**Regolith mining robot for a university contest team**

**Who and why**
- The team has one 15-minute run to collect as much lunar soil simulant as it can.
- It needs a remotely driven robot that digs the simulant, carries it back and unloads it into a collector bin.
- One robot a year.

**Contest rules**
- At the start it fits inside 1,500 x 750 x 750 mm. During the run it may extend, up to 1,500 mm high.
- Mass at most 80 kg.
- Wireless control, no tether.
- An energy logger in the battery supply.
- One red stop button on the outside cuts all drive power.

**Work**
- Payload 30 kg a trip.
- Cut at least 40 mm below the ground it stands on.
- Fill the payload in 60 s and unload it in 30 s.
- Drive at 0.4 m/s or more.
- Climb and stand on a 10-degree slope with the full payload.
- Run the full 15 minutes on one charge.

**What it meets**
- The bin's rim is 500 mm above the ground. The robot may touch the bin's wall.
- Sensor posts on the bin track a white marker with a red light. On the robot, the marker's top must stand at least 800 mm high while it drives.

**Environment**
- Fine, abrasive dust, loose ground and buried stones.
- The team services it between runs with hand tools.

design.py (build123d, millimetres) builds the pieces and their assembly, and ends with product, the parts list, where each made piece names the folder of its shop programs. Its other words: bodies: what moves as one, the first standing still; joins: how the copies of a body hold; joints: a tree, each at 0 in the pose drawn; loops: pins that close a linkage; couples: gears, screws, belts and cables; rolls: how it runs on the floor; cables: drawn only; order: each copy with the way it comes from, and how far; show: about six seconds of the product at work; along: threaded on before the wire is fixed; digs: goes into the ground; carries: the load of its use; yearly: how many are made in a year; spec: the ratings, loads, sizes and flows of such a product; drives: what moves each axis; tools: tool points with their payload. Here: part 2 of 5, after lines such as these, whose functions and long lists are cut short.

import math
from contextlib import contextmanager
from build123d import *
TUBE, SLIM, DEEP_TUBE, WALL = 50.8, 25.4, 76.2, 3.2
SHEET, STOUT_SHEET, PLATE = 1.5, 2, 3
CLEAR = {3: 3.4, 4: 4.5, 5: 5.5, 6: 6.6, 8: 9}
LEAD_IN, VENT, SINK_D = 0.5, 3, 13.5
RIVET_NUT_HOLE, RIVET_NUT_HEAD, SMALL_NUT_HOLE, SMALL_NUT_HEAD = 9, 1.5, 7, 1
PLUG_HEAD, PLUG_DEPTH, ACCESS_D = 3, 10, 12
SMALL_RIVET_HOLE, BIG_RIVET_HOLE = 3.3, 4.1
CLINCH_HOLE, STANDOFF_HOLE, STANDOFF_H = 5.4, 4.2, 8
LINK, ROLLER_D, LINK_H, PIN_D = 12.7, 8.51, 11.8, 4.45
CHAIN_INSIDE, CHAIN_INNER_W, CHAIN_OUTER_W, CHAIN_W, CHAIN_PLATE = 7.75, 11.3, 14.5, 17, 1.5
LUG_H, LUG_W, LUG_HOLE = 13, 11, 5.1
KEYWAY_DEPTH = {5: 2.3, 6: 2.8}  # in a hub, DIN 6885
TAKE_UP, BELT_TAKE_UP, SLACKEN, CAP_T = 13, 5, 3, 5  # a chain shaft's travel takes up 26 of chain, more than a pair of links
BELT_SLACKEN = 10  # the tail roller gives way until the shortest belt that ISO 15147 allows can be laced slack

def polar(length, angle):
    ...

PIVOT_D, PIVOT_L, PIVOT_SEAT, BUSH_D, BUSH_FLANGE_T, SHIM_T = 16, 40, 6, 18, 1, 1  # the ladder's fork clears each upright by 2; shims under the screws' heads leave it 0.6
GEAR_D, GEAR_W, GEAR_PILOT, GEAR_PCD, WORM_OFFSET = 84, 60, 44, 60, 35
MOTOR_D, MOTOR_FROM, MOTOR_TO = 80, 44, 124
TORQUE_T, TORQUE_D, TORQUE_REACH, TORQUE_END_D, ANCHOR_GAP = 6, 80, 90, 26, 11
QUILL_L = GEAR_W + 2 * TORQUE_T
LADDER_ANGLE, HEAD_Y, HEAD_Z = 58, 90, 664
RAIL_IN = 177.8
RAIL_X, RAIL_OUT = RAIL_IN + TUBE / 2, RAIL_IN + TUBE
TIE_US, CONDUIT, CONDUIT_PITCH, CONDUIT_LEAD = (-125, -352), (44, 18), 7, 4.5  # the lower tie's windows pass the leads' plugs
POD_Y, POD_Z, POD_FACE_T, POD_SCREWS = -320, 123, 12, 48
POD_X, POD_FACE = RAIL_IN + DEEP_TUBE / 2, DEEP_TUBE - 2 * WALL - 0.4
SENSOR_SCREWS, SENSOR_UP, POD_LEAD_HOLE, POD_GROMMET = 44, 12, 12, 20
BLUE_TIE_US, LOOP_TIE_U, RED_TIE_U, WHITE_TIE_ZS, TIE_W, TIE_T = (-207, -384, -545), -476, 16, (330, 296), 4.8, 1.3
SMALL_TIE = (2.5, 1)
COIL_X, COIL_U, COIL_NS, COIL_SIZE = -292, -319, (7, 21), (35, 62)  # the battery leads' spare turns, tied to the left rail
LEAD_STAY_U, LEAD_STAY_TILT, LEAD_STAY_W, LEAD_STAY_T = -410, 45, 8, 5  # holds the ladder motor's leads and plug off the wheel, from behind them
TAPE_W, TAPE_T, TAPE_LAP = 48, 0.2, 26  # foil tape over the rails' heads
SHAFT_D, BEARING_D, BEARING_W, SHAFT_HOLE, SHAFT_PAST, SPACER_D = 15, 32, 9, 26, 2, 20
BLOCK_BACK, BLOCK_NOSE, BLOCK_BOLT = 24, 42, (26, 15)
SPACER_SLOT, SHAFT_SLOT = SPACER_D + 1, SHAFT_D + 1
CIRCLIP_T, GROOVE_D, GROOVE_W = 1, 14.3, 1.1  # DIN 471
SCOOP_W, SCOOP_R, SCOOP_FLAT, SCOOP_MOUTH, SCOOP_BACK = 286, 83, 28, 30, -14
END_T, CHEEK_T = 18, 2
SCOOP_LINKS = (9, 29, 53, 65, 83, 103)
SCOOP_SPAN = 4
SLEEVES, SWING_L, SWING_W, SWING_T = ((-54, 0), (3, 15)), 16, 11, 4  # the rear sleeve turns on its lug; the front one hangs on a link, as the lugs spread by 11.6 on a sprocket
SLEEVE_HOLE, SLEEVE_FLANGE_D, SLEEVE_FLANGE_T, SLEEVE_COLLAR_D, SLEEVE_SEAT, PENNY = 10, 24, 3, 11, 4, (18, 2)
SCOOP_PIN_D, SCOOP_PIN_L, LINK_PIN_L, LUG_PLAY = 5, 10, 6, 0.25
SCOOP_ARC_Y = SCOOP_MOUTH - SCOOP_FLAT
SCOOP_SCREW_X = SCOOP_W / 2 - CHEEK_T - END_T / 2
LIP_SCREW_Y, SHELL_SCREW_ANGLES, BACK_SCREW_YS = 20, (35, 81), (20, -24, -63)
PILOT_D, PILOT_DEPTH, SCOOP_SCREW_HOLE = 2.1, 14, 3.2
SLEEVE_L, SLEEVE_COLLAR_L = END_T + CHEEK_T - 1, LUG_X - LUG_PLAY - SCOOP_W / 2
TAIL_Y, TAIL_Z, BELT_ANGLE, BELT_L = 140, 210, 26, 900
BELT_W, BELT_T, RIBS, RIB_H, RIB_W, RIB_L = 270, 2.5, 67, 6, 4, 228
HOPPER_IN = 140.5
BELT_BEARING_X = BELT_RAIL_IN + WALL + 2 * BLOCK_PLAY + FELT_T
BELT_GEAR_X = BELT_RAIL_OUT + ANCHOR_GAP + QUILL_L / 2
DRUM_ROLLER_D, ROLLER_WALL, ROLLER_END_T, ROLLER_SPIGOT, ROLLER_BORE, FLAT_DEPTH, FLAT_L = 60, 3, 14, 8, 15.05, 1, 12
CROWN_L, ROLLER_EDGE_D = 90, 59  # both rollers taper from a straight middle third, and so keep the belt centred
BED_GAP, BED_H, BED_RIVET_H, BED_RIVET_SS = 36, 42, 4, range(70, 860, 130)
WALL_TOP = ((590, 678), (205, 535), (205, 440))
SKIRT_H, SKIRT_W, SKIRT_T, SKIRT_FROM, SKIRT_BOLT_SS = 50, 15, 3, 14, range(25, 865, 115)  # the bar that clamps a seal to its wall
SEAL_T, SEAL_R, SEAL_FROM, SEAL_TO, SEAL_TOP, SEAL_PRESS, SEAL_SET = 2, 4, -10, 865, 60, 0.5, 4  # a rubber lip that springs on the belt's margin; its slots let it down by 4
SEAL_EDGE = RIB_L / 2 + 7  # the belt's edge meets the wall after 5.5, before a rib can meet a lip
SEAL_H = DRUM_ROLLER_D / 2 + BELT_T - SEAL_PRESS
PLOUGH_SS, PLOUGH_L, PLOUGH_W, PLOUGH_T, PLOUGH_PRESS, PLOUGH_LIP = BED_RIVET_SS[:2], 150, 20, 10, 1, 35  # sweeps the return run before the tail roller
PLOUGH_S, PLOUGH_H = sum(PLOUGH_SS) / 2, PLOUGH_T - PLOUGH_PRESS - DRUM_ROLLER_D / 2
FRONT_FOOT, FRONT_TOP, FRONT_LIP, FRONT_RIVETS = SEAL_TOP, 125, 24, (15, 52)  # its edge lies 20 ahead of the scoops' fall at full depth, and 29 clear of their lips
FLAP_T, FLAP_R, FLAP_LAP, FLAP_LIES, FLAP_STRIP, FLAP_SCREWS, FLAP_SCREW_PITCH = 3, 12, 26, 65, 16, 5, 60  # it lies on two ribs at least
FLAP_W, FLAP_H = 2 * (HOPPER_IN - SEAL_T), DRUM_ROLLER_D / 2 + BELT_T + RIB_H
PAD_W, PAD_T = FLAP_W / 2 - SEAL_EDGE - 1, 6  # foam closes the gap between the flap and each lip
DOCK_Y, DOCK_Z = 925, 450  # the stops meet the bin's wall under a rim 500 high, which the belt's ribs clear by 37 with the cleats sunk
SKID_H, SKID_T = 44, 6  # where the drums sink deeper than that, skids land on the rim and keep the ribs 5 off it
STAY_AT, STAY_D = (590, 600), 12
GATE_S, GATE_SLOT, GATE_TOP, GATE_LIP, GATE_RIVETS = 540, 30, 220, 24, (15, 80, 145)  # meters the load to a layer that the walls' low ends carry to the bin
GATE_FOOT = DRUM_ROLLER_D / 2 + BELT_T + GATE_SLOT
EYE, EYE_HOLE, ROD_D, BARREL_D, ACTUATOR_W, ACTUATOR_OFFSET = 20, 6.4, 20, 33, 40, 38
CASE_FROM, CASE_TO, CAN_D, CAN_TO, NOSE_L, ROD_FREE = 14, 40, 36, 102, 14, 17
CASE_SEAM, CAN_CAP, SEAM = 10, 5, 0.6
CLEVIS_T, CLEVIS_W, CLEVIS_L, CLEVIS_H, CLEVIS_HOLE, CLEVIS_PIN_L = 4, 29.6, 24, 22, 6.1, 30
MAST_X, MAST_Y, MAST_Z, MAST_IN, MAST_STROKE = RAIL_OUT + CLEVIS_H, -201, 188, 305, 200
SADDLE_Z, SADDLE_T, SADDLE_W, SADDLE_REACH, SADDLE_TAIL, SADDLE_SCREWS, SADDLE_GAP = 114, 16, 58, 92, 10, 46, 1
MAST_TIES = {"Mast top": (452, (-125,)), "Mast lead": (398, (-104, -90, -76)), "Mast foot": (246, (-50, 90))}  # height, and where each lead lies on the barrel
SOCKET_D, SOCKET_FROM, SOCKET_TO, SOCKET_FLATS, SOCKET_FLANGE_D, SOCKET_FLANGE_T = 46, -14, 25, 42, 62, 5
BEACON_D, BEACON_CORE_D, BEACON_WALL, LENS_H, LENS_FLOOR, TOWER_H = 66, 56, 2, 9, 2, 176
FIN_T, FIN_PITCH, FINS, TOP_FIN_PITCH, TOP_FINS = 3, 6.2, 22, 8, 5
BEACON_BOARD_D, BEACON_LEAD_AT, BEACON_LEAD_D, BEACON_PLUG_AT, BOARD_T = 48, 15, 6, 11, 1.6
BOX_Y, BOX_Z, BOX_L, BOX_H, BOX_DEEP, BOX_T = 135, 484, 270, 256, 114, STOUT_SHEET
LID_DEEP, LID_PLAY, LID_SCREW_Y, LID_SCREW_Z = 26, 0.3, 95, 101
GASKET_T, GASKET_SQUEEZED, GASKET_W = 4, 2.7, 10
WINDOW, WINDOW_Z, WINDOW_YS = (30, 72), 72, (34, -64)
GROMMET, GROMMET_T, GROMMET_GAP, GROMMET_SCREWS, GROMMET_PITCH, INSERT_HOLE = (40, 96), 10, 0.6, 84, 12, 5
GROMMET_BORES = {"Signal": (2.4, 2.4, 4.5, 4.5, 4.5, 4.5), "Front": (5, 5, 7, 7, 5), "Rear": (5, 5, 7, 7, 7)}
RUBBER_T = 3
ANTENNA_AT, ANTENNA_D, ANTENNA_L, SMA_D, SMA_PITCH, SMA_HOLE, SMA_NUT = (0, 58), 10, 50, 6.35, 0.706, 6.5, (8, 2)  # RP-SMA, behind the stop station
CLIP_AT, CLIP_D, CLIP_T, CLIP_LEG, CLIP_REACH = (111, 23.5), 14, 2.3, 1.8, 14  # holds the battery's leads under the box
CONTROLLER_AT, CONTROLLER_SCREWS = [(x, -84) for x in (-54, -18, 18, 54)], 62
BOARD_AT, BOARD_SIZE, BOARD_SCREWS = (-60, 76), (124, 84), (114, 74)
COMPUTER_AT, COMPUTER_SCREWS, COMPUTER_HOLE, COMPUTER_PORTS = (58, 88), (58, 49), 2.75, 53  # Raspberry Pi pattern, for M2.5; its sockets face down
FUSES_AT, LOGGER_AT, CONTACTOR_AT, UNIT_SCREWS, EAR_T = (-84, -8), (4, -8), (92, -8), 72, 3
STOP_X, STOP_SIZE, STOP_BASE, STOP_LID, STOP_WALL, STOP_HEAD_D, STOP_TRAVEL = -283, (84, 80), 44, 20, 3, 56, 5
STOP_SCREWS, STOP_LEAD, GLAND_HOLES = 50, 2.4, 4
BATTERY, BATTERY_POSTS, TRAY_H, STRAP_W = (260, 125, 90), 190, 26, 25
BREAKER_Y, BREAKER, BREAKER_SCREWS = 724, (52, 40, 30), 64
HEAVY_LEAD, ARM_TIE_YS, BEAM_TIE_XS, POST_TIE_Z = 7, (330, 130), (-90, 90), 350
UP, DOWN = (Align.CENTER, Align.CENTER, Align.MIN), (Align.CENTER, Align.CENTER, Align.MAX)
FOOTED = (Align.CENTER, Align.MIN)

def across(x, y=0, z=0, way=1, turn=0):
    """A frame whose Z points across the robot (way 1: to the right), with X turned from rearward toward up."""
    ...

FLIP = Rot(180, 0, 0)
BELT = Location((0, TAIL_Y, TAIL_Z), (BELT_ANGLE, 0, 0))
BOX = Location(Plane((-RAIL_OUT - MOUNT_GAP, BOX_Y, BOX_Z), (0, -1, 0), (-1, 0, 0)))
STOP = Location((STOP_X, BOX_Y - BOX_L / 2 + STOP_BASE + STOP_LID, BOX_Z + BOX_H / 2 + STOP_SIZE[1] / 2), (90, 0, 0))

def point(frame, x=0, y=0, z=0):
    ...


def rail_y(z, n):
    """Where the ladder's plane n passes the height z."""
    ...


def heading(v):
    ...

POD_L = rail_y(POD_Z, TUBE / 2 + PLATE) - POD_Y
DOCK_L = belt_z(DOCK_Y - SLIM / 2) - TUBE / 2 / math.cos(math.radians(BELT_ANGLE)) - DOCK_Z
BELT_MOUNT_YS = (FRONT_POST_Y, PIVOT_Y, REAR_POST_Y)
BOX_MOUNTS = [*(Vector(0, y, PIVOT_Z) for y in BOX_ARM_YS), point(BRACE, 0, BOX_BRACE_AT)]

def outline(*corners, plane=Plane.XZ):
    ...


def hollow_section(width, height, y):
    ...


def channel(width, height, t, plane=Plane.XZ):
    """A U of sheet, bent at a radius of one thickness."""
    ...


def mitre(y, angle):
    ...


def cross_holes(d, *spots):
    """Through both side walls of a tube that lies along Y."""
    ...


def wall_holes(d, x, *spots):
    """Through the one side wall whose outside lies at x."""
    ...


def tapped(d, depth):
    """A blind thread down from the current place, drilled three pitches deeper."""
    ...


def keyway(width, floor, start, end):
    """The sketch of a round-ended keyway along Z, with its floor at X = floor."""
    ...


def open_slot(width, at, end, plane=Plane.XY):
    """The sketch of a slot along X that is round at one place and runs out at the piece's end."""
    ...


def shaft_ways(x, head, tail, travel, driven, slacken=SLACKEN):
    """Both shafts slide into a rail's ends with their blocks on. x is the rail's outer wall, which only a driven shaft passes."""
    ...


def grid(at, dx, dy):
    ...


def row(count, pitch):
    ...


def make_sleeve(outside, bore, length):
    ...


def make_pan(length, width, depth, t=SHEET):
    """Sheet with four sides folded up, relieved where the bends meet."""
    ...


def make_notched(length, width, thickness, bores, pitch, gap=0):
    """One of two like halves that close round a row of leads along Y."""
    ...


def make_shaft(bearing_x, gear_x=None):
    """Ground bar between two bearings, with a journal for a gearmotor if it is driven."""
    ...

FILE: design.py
def pod_screws():
    """Eight radial screws round a pod's face, in the face's frame."""
    return [Rot(0, 0, 90 * k) * Location((DEEP_TUBE / 2, j * POD_SCREWS / 2, -POD_FACE_T / 2), (0, 90, 0)) for k in range(4) for j in (-1, 1)]


def make_pod():
    with BuildPart() as pod:
        extrude(hollow_section(DEEP_TUBE, DEEP_TUBE, 0), POD_L + DEEP_TUBE, dir=(0, 1, 0))
        split(bisect_by=mitre(POD_L, 90 - LADDER_ANGLE), keep=Keep.BOTTOM)
        with Locations(*[Rot(90, 0, 0) * at for at in pod_screws()]):
            Cylinder(CLEAR[3] / 2, 2 * WALL + 2, mode=Mode.SUBTRACT)
    return pod.part


def make_pod_back():
    """Closes the pod's mitre and lies on the rail; the range finder's plug passes beside the rail."""
    with BuildPart() as back:
        with BuildSketch():
            RectangleRounded(DEEP_TUBE, DEEP_TUBE / math.sin(math.radians(LADDER_ANGLE)), 1)
            with Locations((TUBE / 2, 0)):
                Circle(POD_LEAD_HOLE / 2, mode=Mode.SUBTRACT)
        extrude(amount=-PLATE)
    return back.part


def make_pod_grommet():
    return make_notched(POD_GROMMET, POD_GROMMET, RUBBER_T, [CONDUIT_LEAD], 0)


def make_pod_face():
    """Black acrylic that passes the range finder's infrared."""
    with BuildPart() as face:
        Box(POD_FACE, POD_FACE, POD_FACE_T, align=DOWN)
        with Locations(*[at * Pos(0, 0, (POD_FACE - DEEP_TUBE) / 2) for at in pod_screws()]):
            tapped(3, 8)
        with Locations(Pos(0, SENSOR_UP, -POD_FACE_T) * FLIP), GridLocations(SENSOR_SCREWS, 0, 2, 1):
            tapped(3, 8)
    return face.part


# Scoops

def scoop_side(radius, plane=Plane.XY):
    with BuildSketch(plane) as sketch:
        with BuildLine():
            Polyline((SCOOP_ARC_Y - radius, SCOOP_BACK), (SCOOP_MOUTH, SCOOP_BACK), (SCOOP_MOUTH, SCOOP_BACK + radius), (SCOOP_ARC_Y, SCOOP_BACK + radius))
            CenterArc((SCOOP_ARC_Y, SCOOP_BACK), radius, 90, 90)
        make_face()
    return sketch.sketch


def shell_screws(x, lift):
    arc = [Location((x, SCOOP_ARC_Y, SCOOP_BACK), (angle, 0, 0)) * Pos(0, 0, SCOOP_R + lift) for angle in SHELL_SCREW_ANGLES]
    return [Pos(x, LIP_SCREW_Y, SCOOP_BACK + SCOOP_R + lift), *arc]


def back_screws(x, lift):
    return [Pos(x, y, SCOOP_BACK - lift) * FLIP for y in BACK_SCREW_YS]


def make_scoop_shell():
    with BuildPart() as shell:
        extrude(scoop_side(SCOOP_R + SHEET, Plane.YZ), SCOOP_W / 2, both=True)
        extrude(scoop_side(SCOOP_R, Plane.YZ), SCOOP_W / 2, both=True, mode=Mode.SUBTRACT)
        with Locations(*shell_screws(-SCOOP_SCREW_X, 0), *shell_screws(SCOOP_SCREW_X, 0)):
            Cylinder(SCOOP_SCREW_HOLE / 2, 4 * SHEET, mode=Mode.SUBTRACT)
    return shell.part


def make_scoop_back():
    length = SCOOP_FLAT + SCOOP_R + SHEET
    with BuildPart() as back:
        with BuildSketch():
            with Locations((0, SCOOP_MOUTH - length / 2)):
                RectangleRounded(SCOOP_W, length, 1)
            with Locations(*[(0, y) for y in BACK_SCREW_YS]), GridLocations(2 * SCOOP_SCREW_X, 0, 2, 1):
                Circle(SCOOP_SCREW_HOLE / 2, mode=Mode.SUBTRACT)
        extrude(amount=SHEET)
    return back.part


def make_scoop_plate(thickness):
    with BuildPart() as plate:
        extrude(scoop_side(SCOOP_R), thickness / 2, both=True)
        with Locations(*SLEEVES):
            Hole(SLEEVE_HOLE / 2)
    return plate.part


def make_scoop_end():
    with BuildPart() as end:
        add(make_scoop_plate(END_T))
        with Locations(*[across(0).inverse() * at for at in shell_screws(0, 0) + back_screws(0, 0)]):
            Cylinder(PILOT_D / 2, 2 * PILOT_DEPTH, mode=Mode.SUBTRACT)
    return end.part


def make_scoop_cheek():
    return make_scoop_plate(CHEEK_T)


def make_scoop_sleeve():
    """Its flange is clamped to the scoop's end, so that a lug takes only shear from the pin that is seated in its collar."""
    r, flange, collar = SLEEVE_HOLE / 2 - 0.05, SLEEVE_FLANGE_D / 2, SLEEVE_COLLAR_D / 2
    with BuildPart() as sleeve:
        revolve(outline((0, -SLEEVE_L), (r - LEAD_IN, -SLEEVE_L), (r, LEAD_IN - SLEEVE_L), (r, 0), (flange, 0), (flange, SLEEVE_FLANGE_T), (collar, SLEEVE_FLANGE_T), (collar, SLEEVE_COLLAR_L), (0, SLEEVE_COLLAR_L)))
        with Locations((0, 0, SLEEVE_COLLAR_L)):
            Hole(SCOOP_PIN_D / 2, SLEEVE_SEAT)
            tapped(4, SLEEVE_SEAT + 10)
        with Locations(Pos(0, 0, -SLEEVE_L) * FLIP):
            tapped(5, 10)
    return sleeve.part


def make_scoop_link():
    with BuildPart() as link:
        with BuildSketch():
            with Locations((SWING_L / 2, 0)):
                SlotCenterToCenter(SWING_L, SWING_W)
        extrude(amount=SWING_T)
        with Locations((0, 0), (SWING_L, 0)):
            Hole(LUG_HOLE / 2)
    return link.part


# Hopper and belt

FRONT = BELT * Location((0, 0, FRONT_FOOT), (90, 0, 0)) * Rot(0, 180, 0)
GATE = BELT * Location((0, GATE_S, GATE_FOOT), (90, 0, 0)) * Rot(0, 180, 0)
SKIRT_S, SEAL_S = (SKIRT_FROM + SEAL_TO) / 2, (SEAL_FROM + SEAL_TO) / 2


def belt_s(y):
    return (y - TAIL_Y) / math.cos(math.radians(BELT_ANGLE))


def make_belt_rail(side):
    with BuildPart() as rail:
        extrude(hollow_section(SLIM, TUBE, -BLOCK_NOSE - BELT_TAKE_UP), BELT_L + 2 * BLOCK_NOSE + BELT_TAKE_UP, dir=(0, 1, 0))
        shaft_ways(side * SLIM / 2, BELT_L, 0, BELT_TAKE_UP, driven=side < 0, slacken=BELT_SLACKEN)
        wall_holes(RIVET_NUT_HOLE, side * SLIM / 2, *[(belt_s(y), 0) for y in BELT_MOUNT_YS])
        wall_holes(BIG_RIVET_HOLE, -side * SLIM / 2, *[(s, BED_RIVET_H) for s in BED_RIVET_SS])
    return rail.part


def make_left_belt_rail():
    return make_belt_rail(-1)


def make_right_belt_rail():
    return make_belt_rail(1)


def make_docking_stop():
    with BuildPart() as stop:
        extrude(hollow_section(SLIM, SLIM, 0), DOCK_L + SLIM, dir=(0, 1, 0))
        split(bisect_by=mitre(DOCK_L, -BELT_ANGLE), keep=Keep.BOTTOM)
    return stop.part


def make_rim_skid():
    """Lies in the belt's s and h, under its rail and behind the docking stop."""
    lean, end = math.tan(math.radians(BELT_ANGLE)), BELT_L + BLOCK_NOSE - CAP_T
    with BuildPart() as skid:
        with BuildSketch() as side:
            Polygon(*[(belt_s(DOCK_Y) - h * lean, -h) for h in (TUBE / 2, SKID_H)], (end - BLOCK_BACK, -SKID_H), (end, -TUBE / 2), align=None)
            fillet(side.vertices().group_by(Axis.Y)[0].sort_by(Axis.X)[-1], 20)
        extrude(amount=SKID_T / 2, both=True)
    return skid.part


def make_hopper_wall():
    """Lies in the belt's s and h."""
    def on_wall(p):
        return tuple(point(BELT.inverse(), *p))[1:]

    start, end = -BLOCK_NOSE - BELT_TAKE_UP, BELT_L + BLOCK_NOSE
    corners = [(start, TUBE / 2), (start, -TUBE / 2), (end, -TUBE / 2), (end, TUBE / 2), *[on_wall((0, *p)) for p in WALL_TOP], (-FLAP_T, FRONT_TOP), (SEAL_FROM, FRONT_FOOT)]
    with BuildPart() as wall:
        with BuildSketch() as blank:
            Polygon(*corners, align=None)
            fillet(blank.vertices(), 3)
            with Locations(*[(s, BED_RIVET_H) for s in BED_RIVET_SS]):
                Circle(BIG_RIVET_HOLE / 2, mode=Mode.SUBTRACT)
            with Locations(*[(FRONT_LIP / 2, FRONT_FOOT + y) for y in FRONT_RIVETS], *[(GATE_S + GATE_LIP / 2, GATE_FOOT + y) for y in GATE_RIVETS]):
                Circle(SMALL_RIVET_HOLE / 2, mode=Mode.SUBTRACT)
            with Locations(*[(s, SKIRT_H) for s in SKIRT_BOLT_SS]):
                Circle(CLEAR[4] / 2, mode=Mode.SUBTRACT)
            with Locations(on_wall((0, *STAY_AT))):
                Circle(CLEAR[5] / 2, mode=Mode.SUBTRACT)
            with Locations((BELT_L - TORQUE_REACH, 0)):
                Circle(CLEAR[8] / 2, mode=Mode.SUBTRACT)
        extrude(amount=STOUT_SHEET / 2, both=True)
        for at, edge in ((BELT_L, end), (BELT_SLACKEN, start)):
            extrude(open_slot(SPACER_SLOT, at, edge), STOUT_SHEET, both=True, mode=Mode.SUBTRACT)
    return wall.part


def make_slider_bed():
    """Drawn upside down: the belt slides on the underside."""
    top = DRUM_ROLLER_D / 2
    with BuildPart() as bed:
        extrude(channel(2 * HOPPER_IN, BED_H, SHEET, Plane.XZ.offset(-BED_GAP)), BELT_L - 2 * BED_GAP, dir=(0, 1, 0))
        with Locations(*[across(0, s, top - BED_RIVET_H) for s in BED_RIVET_SS]):
            Hole(BIG_RIVET_HOLE / 2)
        with Locations(across(0, BELT_L - TORQUE_REACH, top)):
            Hole(CLEAR[8] / 2)
    return bed.part


def make_skirt():
    """Flat bar that lies along X, in the belt's s."""
    with BuildPart() as skirt:
        with Locations((SKIRT_S, 0)):
            Box(SEAL_TO - SKIRT_FROM, SKIRT_W, SKIRT_T)
        with Locations(*[(s, 0) for s in SKIRT_BOLT_SS]):
            Hole(CLEAR[4] / 2)
    return skirt.part


def make_skirt_seal():
    """Lies along Y, and Z is the belt's h: it hangs on the wall at X = 0 and curls onto the belt, where the load presses it tighter."""
    edge = SEAL_EDGE - HOPPER_IN
    with BuildPart() as seal:
        with BuildSketch(Plane.XZ) as section:
            Polygon((0, SEAL_TOP), (-SEAL_T, SEAL_TOP), (-SEAL_T, SEAL_H + SEAL_T), (edge, SEAL_H + SEAL_T), (edge, SEAL_H), (0, SEAL_H), align=None)
            fillet(section.vertices().sort_by_distance((0, SEAL_H, 0))[0], SEAL_R + SEAL_T)
            fillet(section.vertices().sort_by_distance((-SEAL_T, SEAL_H + SEAL_T, 0))[0], SEAL_R)
        extrude(amount=SEAL_TO - SEAL_S, both=True)
        with BuildSketch(Plane.YZ):
            with Locations(*[(s - SEAL_S, SKIRT_H + SEAL_SET / 2) for s in SKIRT_BOLT_SS]):
                SlotCenterToCenter(SEAL_SET, CLEAR[4], rotation=90)
        extrude(amount=-SEAL_T, mode=Mode.SUBTRACT)
    return seal.part


def make_plough_carrier():
    """Spans the bed's flanges inside the belt's loop, on the bed's first two rivets."""
    with BuildPart() as carrier:
        extrude(channel(2 * (HOPPER_IN - SHEET), PLOUGH_LIP, SHEET), PLOUGH_L / 2, both=True)
        with Locations(*[across(0, s - PLOUGH_S, BED_RIVET_H - PLOUGH_H) for s in PLOUGH_SS]):
            Hole(BIG_RIVET_HOLE / 2)
    return carrier.part


def make_plough():
    """A V that points up the belt, and sheds fines over both of its edges."""
    wing, end = BELT_W / 2, PLOUGH_L / 2
    with BuildPart() as plough:
        extrude(outline((0, end), (-wing, PLOUGH_W - end), (-wing, -end), (0, end - PLOUGH_W), (wing, -end), (wing, PLOUGH_W - end), plane=Plane.XY), -PLOUGH_T)
    return plough.part


def flap_holes():
    with Locations((0, FLAP_LAP / 2)), GridLocations(FLAP_SCREW_PITCH, 0, FLAP_SCREWS, 1):
        Cylinder(CLEAR[4] / 2, 4 * FLAP_T, mode=Mode.SUBTRACT)


def make_hopper_front():
    """Stands square to the belt, on the seals."""
    with BuildPart() as front:
        extrude(channel(2 * HOPPER_IN, FRONT_LIP, SHEET), FRONT_TOP - FRONT_FOOT, dir=(0, 1, 0))
        with Locations(*[across(0, y, FRONT_LIP / 2) for y in FRONT_RIVETS]):
            Hole(SMALL_RIVET_HOLE / 2)
        flap_holes()
    return front.part


def make_hopper_gate():
    """Stands square to the belt and holds the heap back; its flanges point away from the load."""
    with BuildPart() as gate:
        extrude(channel(2 * HOPPER_IN, GATE_LIP, SHEET), GATE_TOP - GATE_FOOT, dir=(0, 1, 0))
        with Locations(*[across(0, y, GATE_LIP / 2) for y in GATE_RIVETS]):
            Hole(SMALL_RIVET_HOLE / 2)
    return gate.part


def make_tail_flap():
    """In the hopper front's frame: it curls under the front's foot and lies on the ribs, between the seals."""
    under, outer = FLAP_H - FRONT_FOOT, FLAP_R + FLAP_T
    with BuildPart() as flap:
        with BuildSketch(Plane.YZ) as section:
            Polygon((FLAP_LAP, 0), (FLAP_LAP, -FLAP_T), (under, -FLAP_T), (under, FLAP_R + FLAP_LIES), (under + FLAP_T, FLAP_R + FLAP_LIES), (under + FLAP_T, 0), align=None)
            fillet(section.vertices().sort_by_distance((under, -FLAP_T, 0))[0], outer)
            fillet(section.vertices().sort_by_distance((under + FLAP_T, 0, 0))[0], FLAP_R)
        extrude(amount=FLAP_W / 2, both=True)
        flap_holes()
    return flap.part


def make_flap_pad():
    with BuildPart() as pad:
        Box(PAD_W, FLAP_LIES, PAD_T, align=DOWN)
    return pad.part


def make_flap_strip():
    with BuildPart() as strip:
        with BuildSketch():
            with Locations((0, FLAP_LAP / 2)):
                RectangleRounded(FLAP_W, FLAP_STRIP, 2)
        extrude(amount=STOUT_SHEET)
        flap_holes()
    return strip.part


def make_hopper_stay():
    with BuildPart() as stay:
        Cylinder(STAY_D / 2, 2 * HOPPER_IN)
        with Locations(Pos(0, 0, HOPPER_IN), FLIP * Pos(0, 0, HOPPER_IN)):
            tapped(5, 12)
    return stay.part


def make_roller_tube():
    end, bore = BELT_W / 2 - ROLLER_END_T, DRUM_ROLLER_D / 2 - ROLLER_WALL
    with BuildPart() as tube:
        revolve(outline((bore, -end), (ROLLER_EDGE_D / 2, -end), (DRUM_ROLLER_D / 2, -CROWN_L / 2), (DRUM_ROLLER_D / 2, CROWN_L / 2), (ROLLER_EDGE_D / 2, end), (bore, end)))
    return tube.part


def make_roller_end():
    r, spigot, bore, c = ROLLER_EDGE_D / 2, DRUM_ROLLER_D / 2 - ROLLER_WALL - 0.15, ROLLER_BORE / 2, LEAD_IN
    with BuildPart() as end:
        revolve(outline((bore + c, -ROLLER_SPIGOT), (spigot - c, -ROLLER_SPIGOT), (spigot, c - ROLLER_SPIGOT), (spigot, 0), (r, 0), (r, ROLLER_END_T - c),
                        (r - c, ROLLER_END_T), (bore + c, ROLLER_END_T), (bore, ROLLER_END_T - c), (bore, c - ROLLER_SPIGOT)))
        with Locations(Location((r, 0, ROLLER_END_T / 2), (0, 90, 0))):
            Cylinder(3, r, align=DOWN, mode=Mode.SUBTRACT)  # set screw
    return end.part


def make_roller_shaft(gear_x=None):
    with BuildPart() as shaft:
        add(make_shaft(BELT_BEARING_X, gear_x))
        with Locations(*[(SHAFT_D / 2, 0, side * (BELT_W - ROLLER_END_T) / 2) for side in (-1, 1)]):
            Box(2 * FLAT_DEPTH, SHAFT_D, FLAT_L, mode=Mode.SUBTRACT)
    return shaft.part


def make_belt_drive_shaft():
    return make_roller_shaft(BELT_GEAR_X)


def make_tail_shaft():
    return make_roller_shaft()


def make_roller_spacer():
    return make_sleeve(SPACER_D, SHAFT_D + 0.2, BELT_BEARING_X - BELT_W / 2)


# Mast and beacon

def make_mast_saddle():
    """In the mast's frame: welded to the rail at -X, it holds one half of the actuator's barrel."""
    face, half = -SADDLE_GAP / 2, SADDLE_W / 2
    with BuildPart() as saddle:
        with BuildSketch() as plan:
            Polygon((-CLEVIS_H, -half), (face, -half), (face, half), (SADDLE_TAIL - CLEVIS_H, SADDLE_REACH), (-CLEVIS_H, SADDLE_REACH), align=None)
            fillet(plan.vertices().group_by(Axis.Y)[0] + plan.vertices().group_by(Axis.Y)[-1], 1.5)
            Circle(BARREL_D / 2, mode=Mode.SUBTRACT)
        extrude(amount=SADDLE_T)
        with Locations(*[across(face, k * SADDLE_SCREWS / 2, SADDLE_T / 2) for k in (-1, 1)]):
            tapped(5, 14)
    return saddle.part


def make_saddle_cap():
    with BuildPart() as cap:
        with BuildSketch() as plan:
            with Locations((SADDLE_GAP / 2, 0)):
                Rectangle(CLEVIS_H - SADDLE_GAP / 2, SADDLE_W, align=(Align.MIN, Align.CENTER))
            fillet(plan.vertices(), 1.2)
            Circle(BARREL_D / 2, mode=Mode.SUBTRACT)
        extrude(amount=SADDLE_T)
        cross_holes(CLEAR[5], *[(k * SADDLE_SCREWS / 2, SADDLE_T / 2) for k in (-1, 1)])
    return cap.part


def make_beacon_socket():
    with BuildPart() as socket:
        with Locations((0, 0, SOCKET_FROM)):
            Cylinder(SOCKET_D / 2, SOCKET_TO - SOCKET_FROM, align=UP)
            Cylinder(ROD_D / 2 + 0.2, ROD_D / 2 + 0.5 - SOCKET_FROM, align=UP, mode=Mode.SUBTRACT)
        with Locations((0, 0, SOCKET_TO)):
            Cylinder(SOCKET_FLANGE_D / 2, SOCKET_FLANGE_T, align=DOWN)  # backs the lens under the tower's seat
        chamfer(socket.edges().group_by(Axis.Z)[0], LEAD_IN)
        with Locations(*[Rot(90 * k, 0, 0) * Pos(0, 0, SOCKET_FLATS / 2) for k in (-1, 1)]):
            Cylinder(7, SOCKET_D, align=UP, mode=Mode.SUBTRACT)  # seats for the cross screw and its nut
            Hole(EYE_HOLE / 2)
        with Locations((0, 0, SOCKET_TO)):
            Hole(2.5, 10)  # heat-set insert M4
            with Locations((0, -BEACON_LEAD_AT, 0)):
                Hole(BEACON_LEAD_D / 2, 12)
            with Locations((0, -BEACON_LEAD_AT, -10)):
                Cylinder(BEACON_LEAD_D / 2 + 1, SOCKET_D / 2, rotation=(90, 0, 0), align=UP, mode=Mode.SUBTRACT)
    return socket.part


def make_beacon_lens():
    r, room = BEACON_D / 2, BEACON_CORE_D / 2 + 0.2
    with BuildPart() as lens:
        revolve(outline((0, 0), (r - 2, 0), (r, 2), (r, LENS_H), (room, LENS_H), (room, LENS_FLOOR), (0, LENS_FLOOR)))
        Hole(CLEAR[4] / 2)
        with Locations((0, -BEACON_LEAD_AT)):
            Hole(BEACON_LEAD_D / 2)
    return lens.part


def make_beacon_tower():
    fins = [k * FIN_PITCH for k in range(FINS)] + [TOWER_H - FIN_T - k * TOP_FIN_PITCH for k in range(TOP_FINS)]
    with BuildPart() as tower:
        with Locations((0, 0, -3)):
            Cylinder(BEACON_CORE_D / 2, TOWER_H + 3, align=UP)
        with Locations(*[(0, 0, z) for z in fins]):
            Cylinder(BEACON_D / 2, FIN_T, align=UP)
        with Locations((0, 0, TOWER_H - FIN_T)):
            Cylinder(BEACON_CORE_D / 2 - BEACON_WALL, 2 * TOWER_H, align=DOWN, mode=Mode.SUBTRACT)
        Hole(CLEAR[4] / 2)
    return tower.part


def make_beacon_board():
    with BuildPart() as board:
        with BuildSketch():
            Circle(BEACON_BOARD_D / 2)
            Circle(4.3 / 2, mode=Mode.SUBTRACT)
            with Locations((0, -BEACON_LEAD_AT)):
                Circle(BEACON_LEAD_D / 2, mode=Mode.SUBTRACT)
        extrude(amount=BOARD_T)
    return board.part


# Control box

def on_box_end(way, y, z, lift=0):
    """A frame on the front (way 1) or rear of the box, Z outward and Y up."""
    return Location((way * (BOX_L / 2 + lift), y, z), (0, way * 90, 0))

UNIT_FIXINGS = [*(p for at in CONTROLLER_AT for p in grid(at, 0, CONTROLLER_SCREWS)), *grid(FUSES_AT, UNIT_SCREWS, 0), *grid(LOGGER_AT, UNIT_SCREWS, 0), *grid(CONTACTOR_AT, 0, UNIT_SCREWS)]
BOARD_FIXINGS, COMPUTER_FIXINGS = grid(BOARD_AT, *BOARD_SCREWS), grid(COMPUTER_AT, *COMPUTER_SCREWS[::-1])
COMPUTER = Location((*COMPUTER_AT, STANDOFF_H), (0, 0, -90))
USB_PORT = Location((COMPUTER_PORTS, 0, BOARD_T + 11), (0, 90, 0))
ANTENNA = Location((ANTENNA_AT[0], BOX_H / 2, ANTENNA_AT[1]), (-90, 0, 0))
CLIP = Location(Plane((CLIP_AT[0], -BOX_H / 2, CLIP_AT[1]), (0, 0, 1), (0, -1, 0)))
LID_FIXINGS = [on_box_end(way, k * LID_SCREW_Y, LID_SCREW_Z) for way in (-1, 1) for k in (-1, 1)]
WINDOWS = [*(on_box_end(1, y, WINDOW_Z) for y in WINDOW_YS), on_box_end(-1, WINDOW_YS[1], WINDOW_Z)]
BOX_FIXINGS = [Pos(BOX_Y - p.Y, p.Z - BOX_Z) for p in BOX_MOUNTS]
STOP_FIXINGS = [STOP * Location((k * STOP_SCREWS / 2, -STOP_SIZE[1] / 2, STOP_BASE / 2), (90, 0, 0)) for k in (-1, 1)]
LID = Pos(0, 0, BOX_DEEP + GASKET_SQUEEZED + SHEET) * FLIP


def make_control_box():
    with BuildPart() as box:
        add(make_pan(BOX_L, BOX_H, BOX_DEEP, BOX_T))  # its corner seams are filled with sealant against the dust
        for d, spots in ((CLINCH_HOLE, UNIT_FIXINGS + LID_FIXINGS), (STANDOFF_HOLE, BOARD_FIXINGS + COMPUTER_FIXINGS), (CLEAR[6], BOX_FIXINGS),
                         (CLEAR[4], [BOX.inverse() * at for at in STOP_FIXINGS]), (SMA_HOLE, [ANTENNA]), (CLEAR[5], [CLIP])):
            with Locations(*spots):
                Cylinder(d / 2, 4 * BOX_T, mode=Mode.SUBTRACT)
        with BuildSketch(*[Plane(at) for at in WINDOWS]):
            RectangleRounded(*WINDOW, 2)
        extrude(amount=-2 * BOX_T, mode=Mode.SUBTRACT)
    return box.part


def make_box_lid():
    with BuildPart() as lid:
        add(make_pan(BOX_L + 2 * (SHEET + LID_PLAY), BOX_H + 2 * (SHEET + LID_PLAY), LID_DEEP))
        with Locations(*[LID.inverse() * at for at in LID_FIXINGS]):
            Cylinder(CLEAR[4] / 2, 4 * SHEET, mode=Mode.SUBTRACT)
    return lid.part


def make_lid_gasket():
    with BuildPart() as gasket:
        with BuildSketch():
            RectangleRounded(BOX_L, BOX_H, 1)
            RectangleRounded(BOX_L - 2 * GASKET_W, BOX_H - 2 * GASKET_W, 3, mode=Mode.SUBTRACT)
        extrude(amount=GASKET_T)
    return gasket.part


def make_grommet(bores):
    """Half of a split clamp behind a window. Two screws draw the gap shut on the leads; with one half off, their plugs pass the window."""
    with BuildPart() as half:
        add(make_notched(GROMMET[1], GROMMET[0], GROMMET_T, bores, GROMMET_PITCH, GROMMET_GAP))
        cross_holes(INSERT_HOLE, *[(y, 0) for y in row(2, GROMMET_SCREWS)])
    return half.part


def make_signal_grommet():
    return make_grommet(GROMMET_BORES["Signal"])


def make_front_grommet():
    return make_grommet(GROMMET_BORES["Front"])


def make_rear_grommet():
    return make_grommet(GROMMET_BORES["Rear"])


def make_control_board():
    with BuildPart() as board:
        with BuildSketch():
            Rectangle(*BOARD_SIZE)
            with GridLocations(*BOARD_SCREWS, 2, 2):
                Circle(1.6, mode=Mode.SUBTRACT)
        extrude(amount=BOARD_T)
    return board.part


# Standard parts

BUTTON_HEADS = {2.5: (4.7, 1.4, 1.5), 3: (5.7, 1.65, 2), 4: (7.6, 2.2, 2.5), 5: (9.5, 2.75, 3), 6: (10.5, 3.3, 4), 8: (14, 4.4, 5)}
LOCK_NUTS = {4: (7, 3.2, 5), 5: (8, 4.7, 6.2), 6: (10, 5.2, 7), 8: (13, 6.8, 9.2)}


def hexagon(flats, z=0):
    with BuildSketch(Plane.XY.offset(z)) as sketch:
        RegularPolygon(flats / 2, 6, major_radius=False)
    return sketch.sketch


def make_button_screw(d, length):
    head, height, key = BUTTON_HEADS[d]
    with BuildPart() as screw:
        revolve(outline((0, -length), (d / 2, -length), (d / 2, 0), (head / 2, 0), (head / 2, 0.2 * height), (0.38 * head, 0.7 * height), (0.62 * key, height), (0, height)))
        extrude(hexagon(key, height), -0.6 * height, mode=Mode.SUBTRACT)
    return screw.part


def make_countersunk_screw(d, length, key):
    head = 1.12 * d  # its radius, ISO 10642
    with BuildPart() as screw:
        revolve(outline((0, -length), (d / 2, -length), (d / 2, d / 2 - head), (head, 0), (0, 0)))
        extrude(hexagon(key), -0.6 * key, mode=Mode.SUBTRACT)
    return screw.part


def make_set_screw(d, length):
    with BuildPart() as screw:
        revolve(outline((0, -length), (d / 2 - 0.6, -length), (d / 2, 0.6 - length), (d / 2, 0), (0, 0)))
        extrude(hexagon(d / 2), -3.5, mode=Mode.SUBTRACT)
    return screw.part


def make_scoop_screw():
    with BuildPart() as screw:
        revolve(outline((0, -13), (0.3, -13), (1.45, -10.7), (1.45, 0), (2.75, 0), (2.75, 1.4), (1.8, 2.4), (0, 2.4)))
        with Locations((0, 0, 2.4)), PolarLocations(0, 2, 0, 180):
            Box(2.8, 0.6, 2.4, mode=Mode.SUBTRACT)
    return screw.part


def make_shoulder_screw(d, length, thread, thread_l, head, height, key):
    with BuildPart() as screw:
        revolve(outline((0, -thread_l), (thread / 2, -thread_l), (thread / 2, 0), (d / 2 - 0.02, 0), (d / 2 - 0.02, length), (head / 2, length), (head / 2, length + height), (0, length + height)))
        extrude(hexagon(key, length + height), -0.6 * height, mode=Mode.SUBTRACT)
    return screw.part


def make_lock_nut(d):
    flats, body, height = LOCK_NUTS[d]
    with BuildPart() as nut:
        extrude(hexagon(flats), body)
        Cylinder(0.46 * flats, height, align=UP)
        Hole(d / 2)
    return nut.part


def make_plain_nut():
    with BuildPart() as nut:
        extrude(hexagon(7), 3.2)
        Hole(2)
    return nut.part


def make_flange_nut():
    with BuildPart() as nut:
        extrude(hexagon(7), 4.6)
        Cylinder(5, 0.9, align=UP)
        Hole(2)
    return nut.part


def make_rivet(d, grip):
    with BuildPart() as rivet:
        revolve(outline((0, -grip - d), (0.5 * d, -grip - d), (0.72 * d, -grip - 0.4 * d), (0.6 * d, -grip), (d / 2, -grip), (d / 2, 0), (d, 0), (d, 0.14 * d), (0.3 * d, 0.4 * d), (0.3 * d, 0), (0, 0)))
    return rivet.part


def make_rivet_nut(d, hole, head, head_t, neck, length):
    r, bore = hole / 2 - 0.05, 0.58 * d
    with BuildPart() as nut:
        revolve(outline((d / 2, -length), (r, -length), (r, 0), (head / 2, 0), (head / 2, head_t), (bore, head_t), (bore, -neck), (d / 2, -neck)))
    return nut.part


def make_circlip():
    """Its gap points along -Y."""
    r = GROOVE_D / 2
    with BuildPart() as ring:
        with BuildSketch():
            with Locations((0, 0.4)):
                Circle(r + 1.8)
            Rectangle(10, r + 3.6, align=(Align.CENTER, Align.MAX))
            Circle(r + 3.6, mode=Mode.INTERSECT)
            Circle(r, mode=Mode.SUBTRACT)
            Rectangle(3.3, SHAFT_D, align=(Align.CENTER, Align.MAX), mode=Mode.SUBTRACT)
            with Locations((0, -8.4)), GridLocations(6.7, 0, 2, 1):
                Circle(0.85, mode=Mode.SUBTRACT)
        extrude(amount=CIRCLIP_T)
    return ring.part


def make_p_clip():
    """Its screw is the origin, and the leads run along Y."""
    r = CLIP_D / 2 + CLIP_T
    with BuildPart() as clip:
        with BuildSketch(Plane.XZ):
            with Locations((-CLIP_REACH, 0)):
                Rectangle(CLIP_REACH + 6, CLIP_LEG, align=(Align.MIN, Align.MIN))
            with Locations((-CLIP_REACH, r)):
                Circle(r)
                Circle(CLIP_D / 2, mode=Mode.SUBTRACT)
        extrude(amount=6, both=True)
        Hole(2.65)
    return clip.part


def make_tube_plug(width, height):
    with BuildPart() as plug:
        Box(width, height, PLUG_HEAD, align=UP)
        fillet(plug.edges().group_by(Axis.Z)[-1], 2)
        Box(width - 2 * WALL, height - 2 * WALL, PLUG_DEPTH, align=DOWN)
        Box(width - 2 * WALL - 4, height - 2 * WALL - 4, PLUG_DEPTH, align=DOWN, mode=Mode.SUBTRACT)
    return plug.part


def make_clinch_nut():
    with BuildPart() as nut:
        revolve(outline((2, -0.9), (CLINCH_HOLE / 2, -0.9), (CLINCH_HOLE / 2, 0), (3.95, 0), (3.95, 2), (2, 2)))
    return nut.part


def make_insert():
    with BuildPart() as insert:
        Cylinder(2.5, 8, align=DOWN)
        Hole(2)
    return insert.part


def make_threaded_rod():
    with BuildPart() as rod:
        Cylinder(2, 200, align=DOWN)
    return rod.part


def make_key(width, length):
    with BuildPart() as key:
        extrude(keyway(width, 0, -length / 2, length / 2), width)
    return key.part


def make_bush():
    with BuildPart() as bush:
        revolve(outline((PIVOT_D / 2 + 0.03, -11), (BUSH_D / 2, -11), (BUSH_D / 2, 0), (12, 0), (12, BUSH_FLANGE_T), (PIVOT_D / 2 + 0.03, BUSH_FLANGE_T)))
    return bush.part


def make_chain(pins, lug_side=0):
    """Inner and outer links in turn along the pins; a bucket chain has lugs on one side for the scoops."""
    with BuildPart() as inner:
        with BuildSketch(Plane.XY.offset(CHAIN_INSIDE / 2), Plane.XY.offset(-CHAIN_INNER_W / 2)):
            SlotCenterToCenter(LINK, LINK_H)
        extrude(amount=(CHAIN_INNER_W - CHAIN_INSIDE) / 2)
        with GridLocations(LINK, 0, 2, 1):
            Cylinder(ROLLER_D / 2, CHAIN_INSIDE)
            Hole(PIN_D / 2 + 0.04)
    with BuildPart() as outer:
        with BuildSketch(Plane.XY.offset(CHAIN_OUTER_W / 2 - CHAIN_PLATE), Plane.XY.offset(-CHAIN_OUTER_W / 2)):
            SlotCenterToCenter(LINK, LINK_H - 1)
        extrude(amount=CHAIN_PLATE)
        with GridLocations(LINK, 0, 2, 1):
            Cylinder(PIN_D / 2, CHAIN_W)
    links = [inner.part, outer.part] * (len(pins) // 2)
    if lug_side:
        with BuildPart() as lugged:
            add(outer.part)
            with BuildSketch(Plane.XY.offset(lug_side * CHAIN_OUTER_W / 2)):
                with Locations((0, -LUG_H / 2)):
                    SlotCenterToCenter(LUG_H, LUG_W, rotation=90)
                with Locations((0, -LUG_H)):
                    Circle(LUG_HOLE / 2, mode=Mode.SUBTRACT)
            extrude(amount=-lug_side * CHAIN_PLATE)
        for k in SCOOP_LINKS:
            links[k] = links[k + SCOOP_SPAN] = lugged.part
    return Part(Compound([link.solid().moved(Location((p + q) / 2, (0, 0, heading(q - p)))) for link, p, q in zip(links, pins, pins[1:] + pins[:1])]).wrapped)


def make_belt():
    """Its margins are plain, for the skirts."""
    r = DRUM_ROLLER_D / 2 + BELT_T
    with BuildPart() as belt:
        with BuildSketch() as section:
            SlotCenterToCenter(BELT_L, 2 * r)
            back = section.wire()
        extrude(amount=BELT_W / 2, both=True)
        with BuildSketch():
            with Locations(*[Location(back @ (k / RIBS), (0, 0, heading(back % (k / RIBS)))) for k in range(RIBS)]):
                Rectangle(RIB_W, 2 * RIB_H)
        extrude(amount=RIB_L / 2, both=True)
        with BuildSketch():
            SlotCenterToCenter(BELT_L, DRUM_ROLLER_D)
        extrude(amount=BELT_W / 2, both=True, mode=Mode.SUBTRACT)
    return belt.part


# Units that are sold as such

def make_gear_case():
    """Worm gearbox: Z is the output, and the motor points along X."""
    with BuildPart() as case:
        Cylinder(GEAR_D / 2, GEAR_W)
        fillet(case.edges().filter_by(GeomType.CIRCLE), 3)
        with Locations(Location((MOTOR_FROM, WORM_OFFSET, 0), (0, 90, 0))):
            Cylinder(22, MOTOR_FROM + 32, align=DOWN)
            Cylinder(MOTOR_D / 2 + 2, 8, align=UP)
        Cylinder(GEAR_PILOT / 2, GEAR_W + 6)
        Hole(14.1)
        with Locations(Pos(0, 0, GEAR_W / 2), FLIP * Pos(0, 0, GEAR_W / 2)), PolarLocations(GEAR_PCD / 2, 4, 45):
            Hole(3, 13)
    return case.part


def make_gear_motor():
    with BuildPart() as motor:
        with BuildSketch(Plane.YZ.offset(MOTOR_FROM + 8)):
            with Locations((WORM_OFFSET, 0)):
                Circle(MOTOR_D / 2)
        extrude(amount=MOTOR_TO - MOTOR_FROM - 8)
        fillet(motor.edges().group_by(Axis.X)[-1], 5)
        with Locations(Location((MOTOR_TO, WORM_OFFSET, 0), (0, 90, 0))):
            Cylinder(18, 8, align=UP)  # encoder cap, where the leads leave
    return motor.part


def make_quill(bore, key):
    with BuildPart() as quill:
        Cylinder(14, QUILL_L)
        Hole(bore / 2)
        top = bore / 2 + KEYWAY_DEPTH[key]
        with Locations((top / 2, 0)):
            Box(top, key, QUILL_L, mode=Mode.SUBTRACT)
    return quill.part


def make_actuator_case(closed):
    """The rear eye is the origin, with its pin along Y; the rod points along Z and the motor stands at +X."""
    with BuildPart() as case:
        with BuildSketch(Plane.XY.offset(CASE_FROM)):
            with Locations((ACTUATOR_OFFSET / 2, 0)):
                RectangleRounded(ACTUATOR_OFFSET + ACTUATOR_W, ACTUATOR_W, 14)
        extrude(amount=CASE_TO - CASE_FROM)
        chamfer(case.edges().group_by(Axis.Z)[0] + case.edges().group_by(Axis.Z)[-1], 1)
        with BuildSketch(Plane.XY.offset(CASE_TO - CASE_SEAM)):  # the gear cover's seam
            with Locations((ACTUATOR_OFFSET / 2, 0)):
                RectangleRounded(ACTUATOR_OFFSET + ACTUATOR_W, ACTUATOR_W, 14)
                RectangleRounded(ACTUATOR_OFFSET + ACTUATOR_W - 2 * SEAM, ACTUATOR_W - 2 * SEAM, 14 - SEAM, mode=Mode.SUBTRACT)
        extrude(amount=SEAM, mode=Mode.SUBTRACT)
        with Locations((0, 0, CASE_TO)):
            Cylinder(BARREL_D / 2, closed - ROD_FREE - NOSE_L - CASE_TO, align=UP)
            Cylinder(ROD_D / 2 + 0.15, closed, align=UP, mode=Mode.SUBTRACT)
            with Locations((ACTUATOR_OFFSET, 0)):
                Cylinder(CAN_D / 2, CAN_TO - CASE_TO - CAN_CAP, align=UP)
                Cylinder(CAN_D / 2 - 1.5, CAN_TO - CASE_TO, align=UP)
        with Locations((ACTUATOR_OFFSET, 0, CAN_TO)), GridLocations(0, CAN_D - 12, 1, 2):
            Cylinder(2.8, 2, align=UP)  # the heads of the motor's through screws
        with Locations((ACTUATOR_OFFSET / 2, 0, CASE_TO)), GridLocations(0, ACTUATOR_W - 10, 1, 2):
            Cylinder(3.5, 2.5, align=UP)  # the heads of the gear cover's screws
        Box(EYE, EYE, CASE_FROM, align=UP)
        Cylinder(EYE / 2, EYE, rotation=(90, 0, 0))
        Cylinder(EYE_HOLE / 2, EYE, rotation=(90, 0, 0), mode=Mode.SUBTRACT)
    return case.part


def make_actuator_nose(closed):
    with BuildPart() as nose:
        with Locations((0, 0, closed - ROD_FREE)):
            Cylinder(BARREL_D / 2 + 0.5, NOSE_L, align=DOWN)
            Hole(ROD_D / 2 + 0.1)
    return nose.part


def make_actuator_rod(closed):
    with BuildPart() as rod:
        with Locations((0, 0, CASE_TO)):
            Cylinder(ROD_D / 2, closed + ROD_D / 2 - CASE_TO, align=UP)
        chamfer(rod.edges().group_by(Axis.Z)[-1], 2)
        with Locations((0, 0, closed)):
            Cylinder(EYE_HOLE / 2, 2 * ROD_D, rotation=(90, 0, 0), mode=Mode.SUBTRACT)
    return rod.part


def make_eared_unit(length, width, height, screws, hole=CLEAR[4], fins=0):
    """A cased unit that lies along X, with a screw ear at each end."""
    with BuildPart() as unit:
        with BuildSketch():
            SlotOverall(screws + 10, 12)
        extrude(amount=EAR_T)
        with BuildSketch():
            RectangleRounded(length, width, 3)
        extrude(amount=height)
        if fins:
            with Locations((0, 0, height)), GridLocations(0, width / (fins + 1), 1, fins):
                Box(length - 16, 2, 10, mode=Mode.SUBTRACT)
        with GridLocations(screws, 0, 2, 1):
            Hole(hole / 2)
    return unit.part


def make_main_breaker():
    with BuildPart() as breaker:
        add(make_eared_unit(*BREAKER, BREAKER_SCREWS, CLEAR[6]))
        with Locations((0, 0, BREAKER[2])):
            Cylinder(4, 5, align=UP)  # off button
    return breaker.part


def make_contactor():
    with BuildPart() as contactor:
        add(make_eared_unit(44, 40, 8, UNIT_SCREWS))
        Cylinder(19, 48, align=UP)
        with Locations((0, 0, 48)), GridLocations(20, 0, 2, 1):
            Cylinder(3, 12, align=UP)
    return contactor.part


def make_fuse_block():
    with BuildPart() as block:
        add(make_eared_unit(60, 56, 18, UNIT_SCREWS))
        with Locations((0, 0, 18)), GridLocations(9, 0, 6, 1):
            Box(5, 19, 12, align=UP)  # blade fuses
    return block.part


def make_computer():
    with BuildPart() as computer:
        with BuildSketch():
            with Locations((10, 0)):
                RectangleRounded(85, 56, 3)
            with GridLocations(*COMPUTER_SCREWS, 2, 2):
                Circle(COMPUTER_HOLE / 2, mode=Mode.SUBTRACT)
        extrude(amount=BOARD_T)
        with Locations((0, 0, BOARD_T)):
            Box(15, 15, 8, align=UP)  # processor with its heat sink
            with Locations((COMPUTER_PORTS - 9, 0)), GridLocations(0, 18, 1, 3):
                Box(18, 15, 15, align=UP)  # USB and network sockets
            with Locations((0, 24.5)):
                Box(50, 5, 8.5, align=UP)  # pin header
            with Locations((-24, -12)):
                Cylinder(1.3, 2.5, align=UP)  # U.FL socket
        with Locations(USB_PORT):
            Box(4.7, 12.2, 12, align=DOWN, mode=Mode.SUBTRACT)  # USB-A
    return computer.part


def make_usb_plug():
    with BuildPart() as plug:
        Box(8, 16, 19, align=UP)
        fillet(plug.edges().filter_by(Axis.Z), 2.4)
        Cylinder(3, 28, align=UP)
        Box(4.5, 12, 12, align=DOWN)
    return plug.part


def make_antenna_socket():
    with BuildPart() as socket:
        extrude(hexagon(SMA_NUT[0]), -SMA_NUT[1])
        Cylinder(2, 8, align=DOWN)
        Cylinder(SMA_D / 2, 10, align=UP)
    return socket.part


def make_antenna_nut():
    with BuildPart() as nut:
        extrude(hexagon(SMA_NUT[0]), SMA_NUT[1])
        Hole(SMA_D / 2)
    return nut.part


def make_antenna():
    with BuildPart() as antenna:
        Cylinder(ANTENNA_D / 2, ANTENNA_L, align=UP)
        fillet(antenna.edges().group_by(Axis.Z)[-1], 3)
        Cylinder(SMA_D / 2, 7, align=UP, mode=Mode.SUBTRACT)
    return antenna.part


def make_battery():
    with BuildPart() as battery:
        with BuildSketch():
            RectangleRounded(*BATTERY[:2], 6)
        extrude(amount=BATTERY[2])
        with Locations((0, -35, BATTERY[2])), GridLocations(BATTERY_POSTS, 0, 2, 1):
            Cylinder(8, 10, align=UP)
    return battery.part


def make_strap():
    width, height = BATTERY[0] + 4 * SHEET + 1, BATTERY[2] + SHEET
    with BuildPart() as strap:
        with BuildSketch(Plane.XZ):
            with Locations((0, height / 2)):
                RectangleRounded(width + 3, height + 3, 3)
                Rectangle(width, height, mode=Mode.SUBTRACT)
        extrude(amount=STRAP_W / 2, both=True)
        with Locations((0, 0, height + 1)):
            Box(40, STRAP_W + 6, 10, align=UP)  # cam buckle
    return strap.part


def make_stop_base():
    width, height = STOP_SIZE
    with BuildPart() as base:
        with BuildSketch():
            RectangleRounded(width, height, 5)
        extrude(amount=STOP_BASE)
        with Locations((0, 0, STOP_WALL)):
            Box(width - 2 * STOP_WALL, height - 8 * STOP_WALL, STOP_BASE, align=UP, mode=Mode.SUBTRACT)
        with Locations(*[STOP.inverse() * at for at in STOP_FIXINGS]):
            Hole(2, 10)
        with Locations(Location((-width / 2, 0, STOP_BASE / 2), (0, -90, 0))):
            Hole(10, 2 * STOP_WALL)  # gland M20 x 1.5
    return base.part


def make_stop_lid():
    with BuildPart() as lid:
        with BuildSketch(Plane.XY.offset(STOP_BASE)):
            RectangleRounded(*STOP_SIZE, 5)
        extrude(amount=STOP_LID)
        fillet(lid.edges().group_by(Axis.Z)[-1], 2.5)
        with Locations((0, 0, STOP_BASE)):
            Box(STOP_SIZE[0] - 2 * STOP_WALL, STOP_SIZE[1] - 8 * STOP_WALL, STOP_LID - STOP_WALL, align=UP, mode=Mode.SUBTRACT)
        with Locations((0, 0, STOP_BASE + STOP_LID)):
            Hole(11)
            with GridLocations(STOP_SIZE[0] - 15, STOP_SIZE[1] - 14, 2, 2):
                Hole(4, 3)
    return lid.part


def make_stop_lid_screw():
    with BuildPart() as screw:
        Cylinder(3.8, 2.5, align=UP)
        with Locations((0, 0, 2.5)), PolarLocations(0, 2, 0, 180):
            Box(4.5, 0.9, 3, mode=Mode.SUBTRACT)
    return screw.part


def make_stop_switch():
    """The red guard plate on the lid, and the contact block behind it."""
    front = STOP_BASE + STOP_LID
    with BuildPart() as switch:
        with BuildSketch(Plane.XY.offset(front)):
            with Locations((-9, 4)):
                RectangleRounded(44, 44, 2)
        extrude(amount=14)
        with Locations((0, 0, front)):
            Cylinder(11, STOP_WALL, align=DOWN)
        with Locations((0, 0, front - STOP_WALL)):
            Box(30, 38, 42, align=DOWN)
        with Locations((0, 0, front + 14)):
            Hole(9.1, 6 + STOP_TRAVEL)
    return switch.part


def make_stop_head():
    stem, under = STOP_BASE + STOP_LID + 8, STOP_BASE + STOP_LID + 20
    with BuildPart() as head:
        revolve(outline((0, stem), (9, stem), (9, under), (STOP_HEAD_D / 2, under), (STOP_HEAD_D / 2, under + 14), (0, under + 14)))
        fillet(head.edges().group_by(Axis.Z)[-1], 8)
    return head.part


def make_gland():
    with BuildPart() as gland:
        extrude(hexagon(24), 6)
        revolve(outline((0, -7), (10, -7), (10, 21), (7, 26), (0, 26)))
        extrude(hexagon(24, 11), 10)
        with Locations((0, 0, 12)):
            Cylinder(6, 20, align=DOWN, mode=Mode.SUBTRACT)
        with GridLocations(GLAND_HOLES, 0, 2, 1):
            Hole(STOP_LEAD / 2)  # its sealing insert closes on each wire
    return gland.part


def make_tie(*corners, size=(TIE_W, TIE_T)):
    """Drawn tight round the corners given, in XZ; its head stands on the first side."""
    first, second, (width, thickness) = Vector(corners[0]), Vector(corners[1]), size
    with BuildPart() as tie:
        with BuildSketch(Plane.XZ):
            held = Polygon(*corners, align=None)
            offset(amount=thickness)
            add(held, mode=Mode.SUBTRACT)
        extrude(amount=width / 2, both=True)
        with BuildSketch(Plane.XZ):
            with Locations(Location(first * 0.75 + second * 0.25, (0, 0, heading(first - second)))):
                Rectangle(1.65 * width, 1.15 * width, align=FOOTED)
        extrude(amount=1.65 * width / 2, both=True)
    return tie.part


def make_rail_tie(*leads):
    """Round a rail, and the corners of the leads on its -X side."""
    half = TUBE / 2
    return make_tie((half, half), (-half, half), *[(-half - x, z) for x, z in leads], (-half, -half), (half, -half))


def make_coil_tie():
    reach = -COIL_X - RAIL_OUT - COIL_SIZE[0] + HEAVY_LEAD / 2
    return make_rail_tie((reach, TUBE / 2), (reach, COIL_NS[0] - HEAVY_LEAD / 2))


def make_mast_tie(z):
    """Level, round the right rail and the mast's barrel; Z points forward."""
    front, rear = MAST_Y - rail_y(z - TIE_W / 2, TUBE / 2), MAST_Y - rail_y(z + TIE_W / 2, -TUBE / 2)
    barrel = [tuple(polar(BARREL_D / 2 + 0.4, angle))[:2] for angle in range(-20, 135, 25)]
    return make_tie(barrel[-1], (RAIL_IN - MAST_X, front), (RAIL_IN - MAST_X, rear), (-CLEVIS_H, rear), *barrel[:-1])


def make_barrel_tie(name, tail=0):
    """Round the mast's barrel and the leads that lie on it; its head lies beside the leads."""
    angles = MAST_TIES[name][1]
    r, lead = BARREL_D / 2, CONDUIT_LEAD / 2
    spread = math.degrees(math.acos((r - lead) / (r + lead)))

    def held(grow):
        with BuildSketch() as sketch:
            with BuildLine():
                arcs = []
                for before, at, after in zip((angles[-1] - 360, *angles), angles, (*angles[1:], angles[0] + 360)):
                    start, end = max(at - spread, (before + at) / 2), min(at + spread, (at + after) / 2)
                    arcs.append(CenterArc(polar(r + lead, at), lead + grow, start, end - start))
                    if after - at > 2 * spread:
                        arcs.append(CenterArc((0, 0), r + grow, end, after - spread - end))
                for first, second in zip(arcs, arcs[1:] + arcs[:1]):
                    Line(first @ 1, second @ 0)
            make_face()
        return sketch.sketch

    head = Rot(0, 0, angles[0] - spread - 12) * Pos(r + 2, 0)
    with BuildPart() as tie:
        extrude(held(SMALL_TIE[1]), SMALL_TIE[0] / 2, both=True)
        with Locations(head):
            Box(4, 4.5, 4.5)
        if tail:
            with Locations(head * Rot(0, -30, 0)):
                Box(tail, *SMALL_TIE[::-1], align=(Align.MIN, Align.CENTER, Align.CENTER))
        extrude(held(0), TIE_W, both=True, mode=Mode.SUBTRACT)
    return tie.part


def make_finger_tie(width, height):
    """Round a finger of the lead stay and what lies on it."""
    a, b = LEAD_STAY_W / 2, LEAD_STAY_T / 2
    return make_tie((width / 2, b + height), (-width / 2, b + height), (-width / 2, b), (-a, -b), (a, -b), (width / 2, b), size=SMALL_TIE)


def make_rail_tape():
    """Laid over a rail's cap and down its front and back, and pierced for the cap's screw; Z points out of the rail's end."""
    with BuildPart() as tape:
        with Locations((0, 0, TAPE_T)):
            Box(TAPE_W, TUBE + 2 * TAPE_T, TAPE_LAP + TAPE_T, align=DOWN)
        Box(TAPE_W, TUBE, TAPE_LAP, align=DOWN, mode=Mode.SUBTRACT)
        Hole(ACCESS_D / 2)
    return tape.part


def make_bundle_tie(width, height, span):
    """Round a tube, and heavy leads that lie on its +Z side."""
    a, b = width / 2, height / 2
    return make_tie((a, -b), (a, b), (span / 2, b + HEAVY_LEAD), (-span / 2, b + HEAVY_LEAD), (-a, b), (-a, -b))


def make_lead_tie(bundle, tail):
    """Round leads that run along Z, with its tail left on along X."""
    with BuildPart() as tie:
        with BuildSketch():
            Circle(bundle / 2 + 1)
            Rectangle(bundle / 2 + tail, 1, align=(Align.MIN, Align.CENTER))
        extrude(amount=1.25, both=True)
        with Locations((bundle / 2 + 2, 0)):
            Box(4, 4.5, 4.5)
        Hole(bundle / 2)
    return tie.part


def make_motor_plug():
    """Two mated pairs of housings, along Z."""
    with BuildPart() as plug:
        Box(8, 16, 41)
        with Locations((0, 0, -4), (0, 0, 4)), GridLocations(8, 0, 2, 1):
            Box(1, 16, 0.6, mode=Mode.SUBTRACT)
    return plug.part


def make_connector():
    with BuildPart() as connector:
        Box(32, 20, 21)
        fillet(connector.edges().filter_by(Axis.X), 1.5)
        with GridLocations(32, 0, 2, 1):
            Box(14, 11, 9)  # the plugs in it
    return connector.part


# Where each copy goes, in the order of assembly
# Machine screws without a lock nut, the set screws and the pivot screws are set with medium threadlocker, but for those in plastics

places, bodies, joins, benches = {}, {"frame": []}, [], [[]]


def direction(frame, way):
    return [round(v, 5) for v in point(frame, *way) - frame.position]


def new_copy(name, body, at):
    places.setdefault(name, []).append(at)
    bodies.setdefault(body, []).append(copy := f"{name}-{len(places[name])}")
    return copy


def fit(name, body, spots, way=(0, 0, 1), travel=30, on=None, by="weld", **how):
    """Puts a copy at each spot, from the way given in its own frame, and joins it to the copies in on."""
    copies, ways = [new_copy(name, body, at) for at in spots], {}
    for copy, at in zip(copies, spots):
        ways.setdefault(tuple(direction(at, way)), []).append(copy)
        joins.extend([copy, other, by] for other in on or ())
    benches[-1].extend({"put": some, **(how or {"from": list(side), "travel": travel})} for side, some in ways.items())
    return copies


def fit_unit(parts, way=(0, 0, 1), travel=30, **how):
    """Puts the parts of one bought unit in together."""
    copies = [new_copy(*part) for part in parts]
    benches[-1].append({"put": copies, **(how or {"from": direction(parts[0][2], way), "travel": travel})})
    return copies
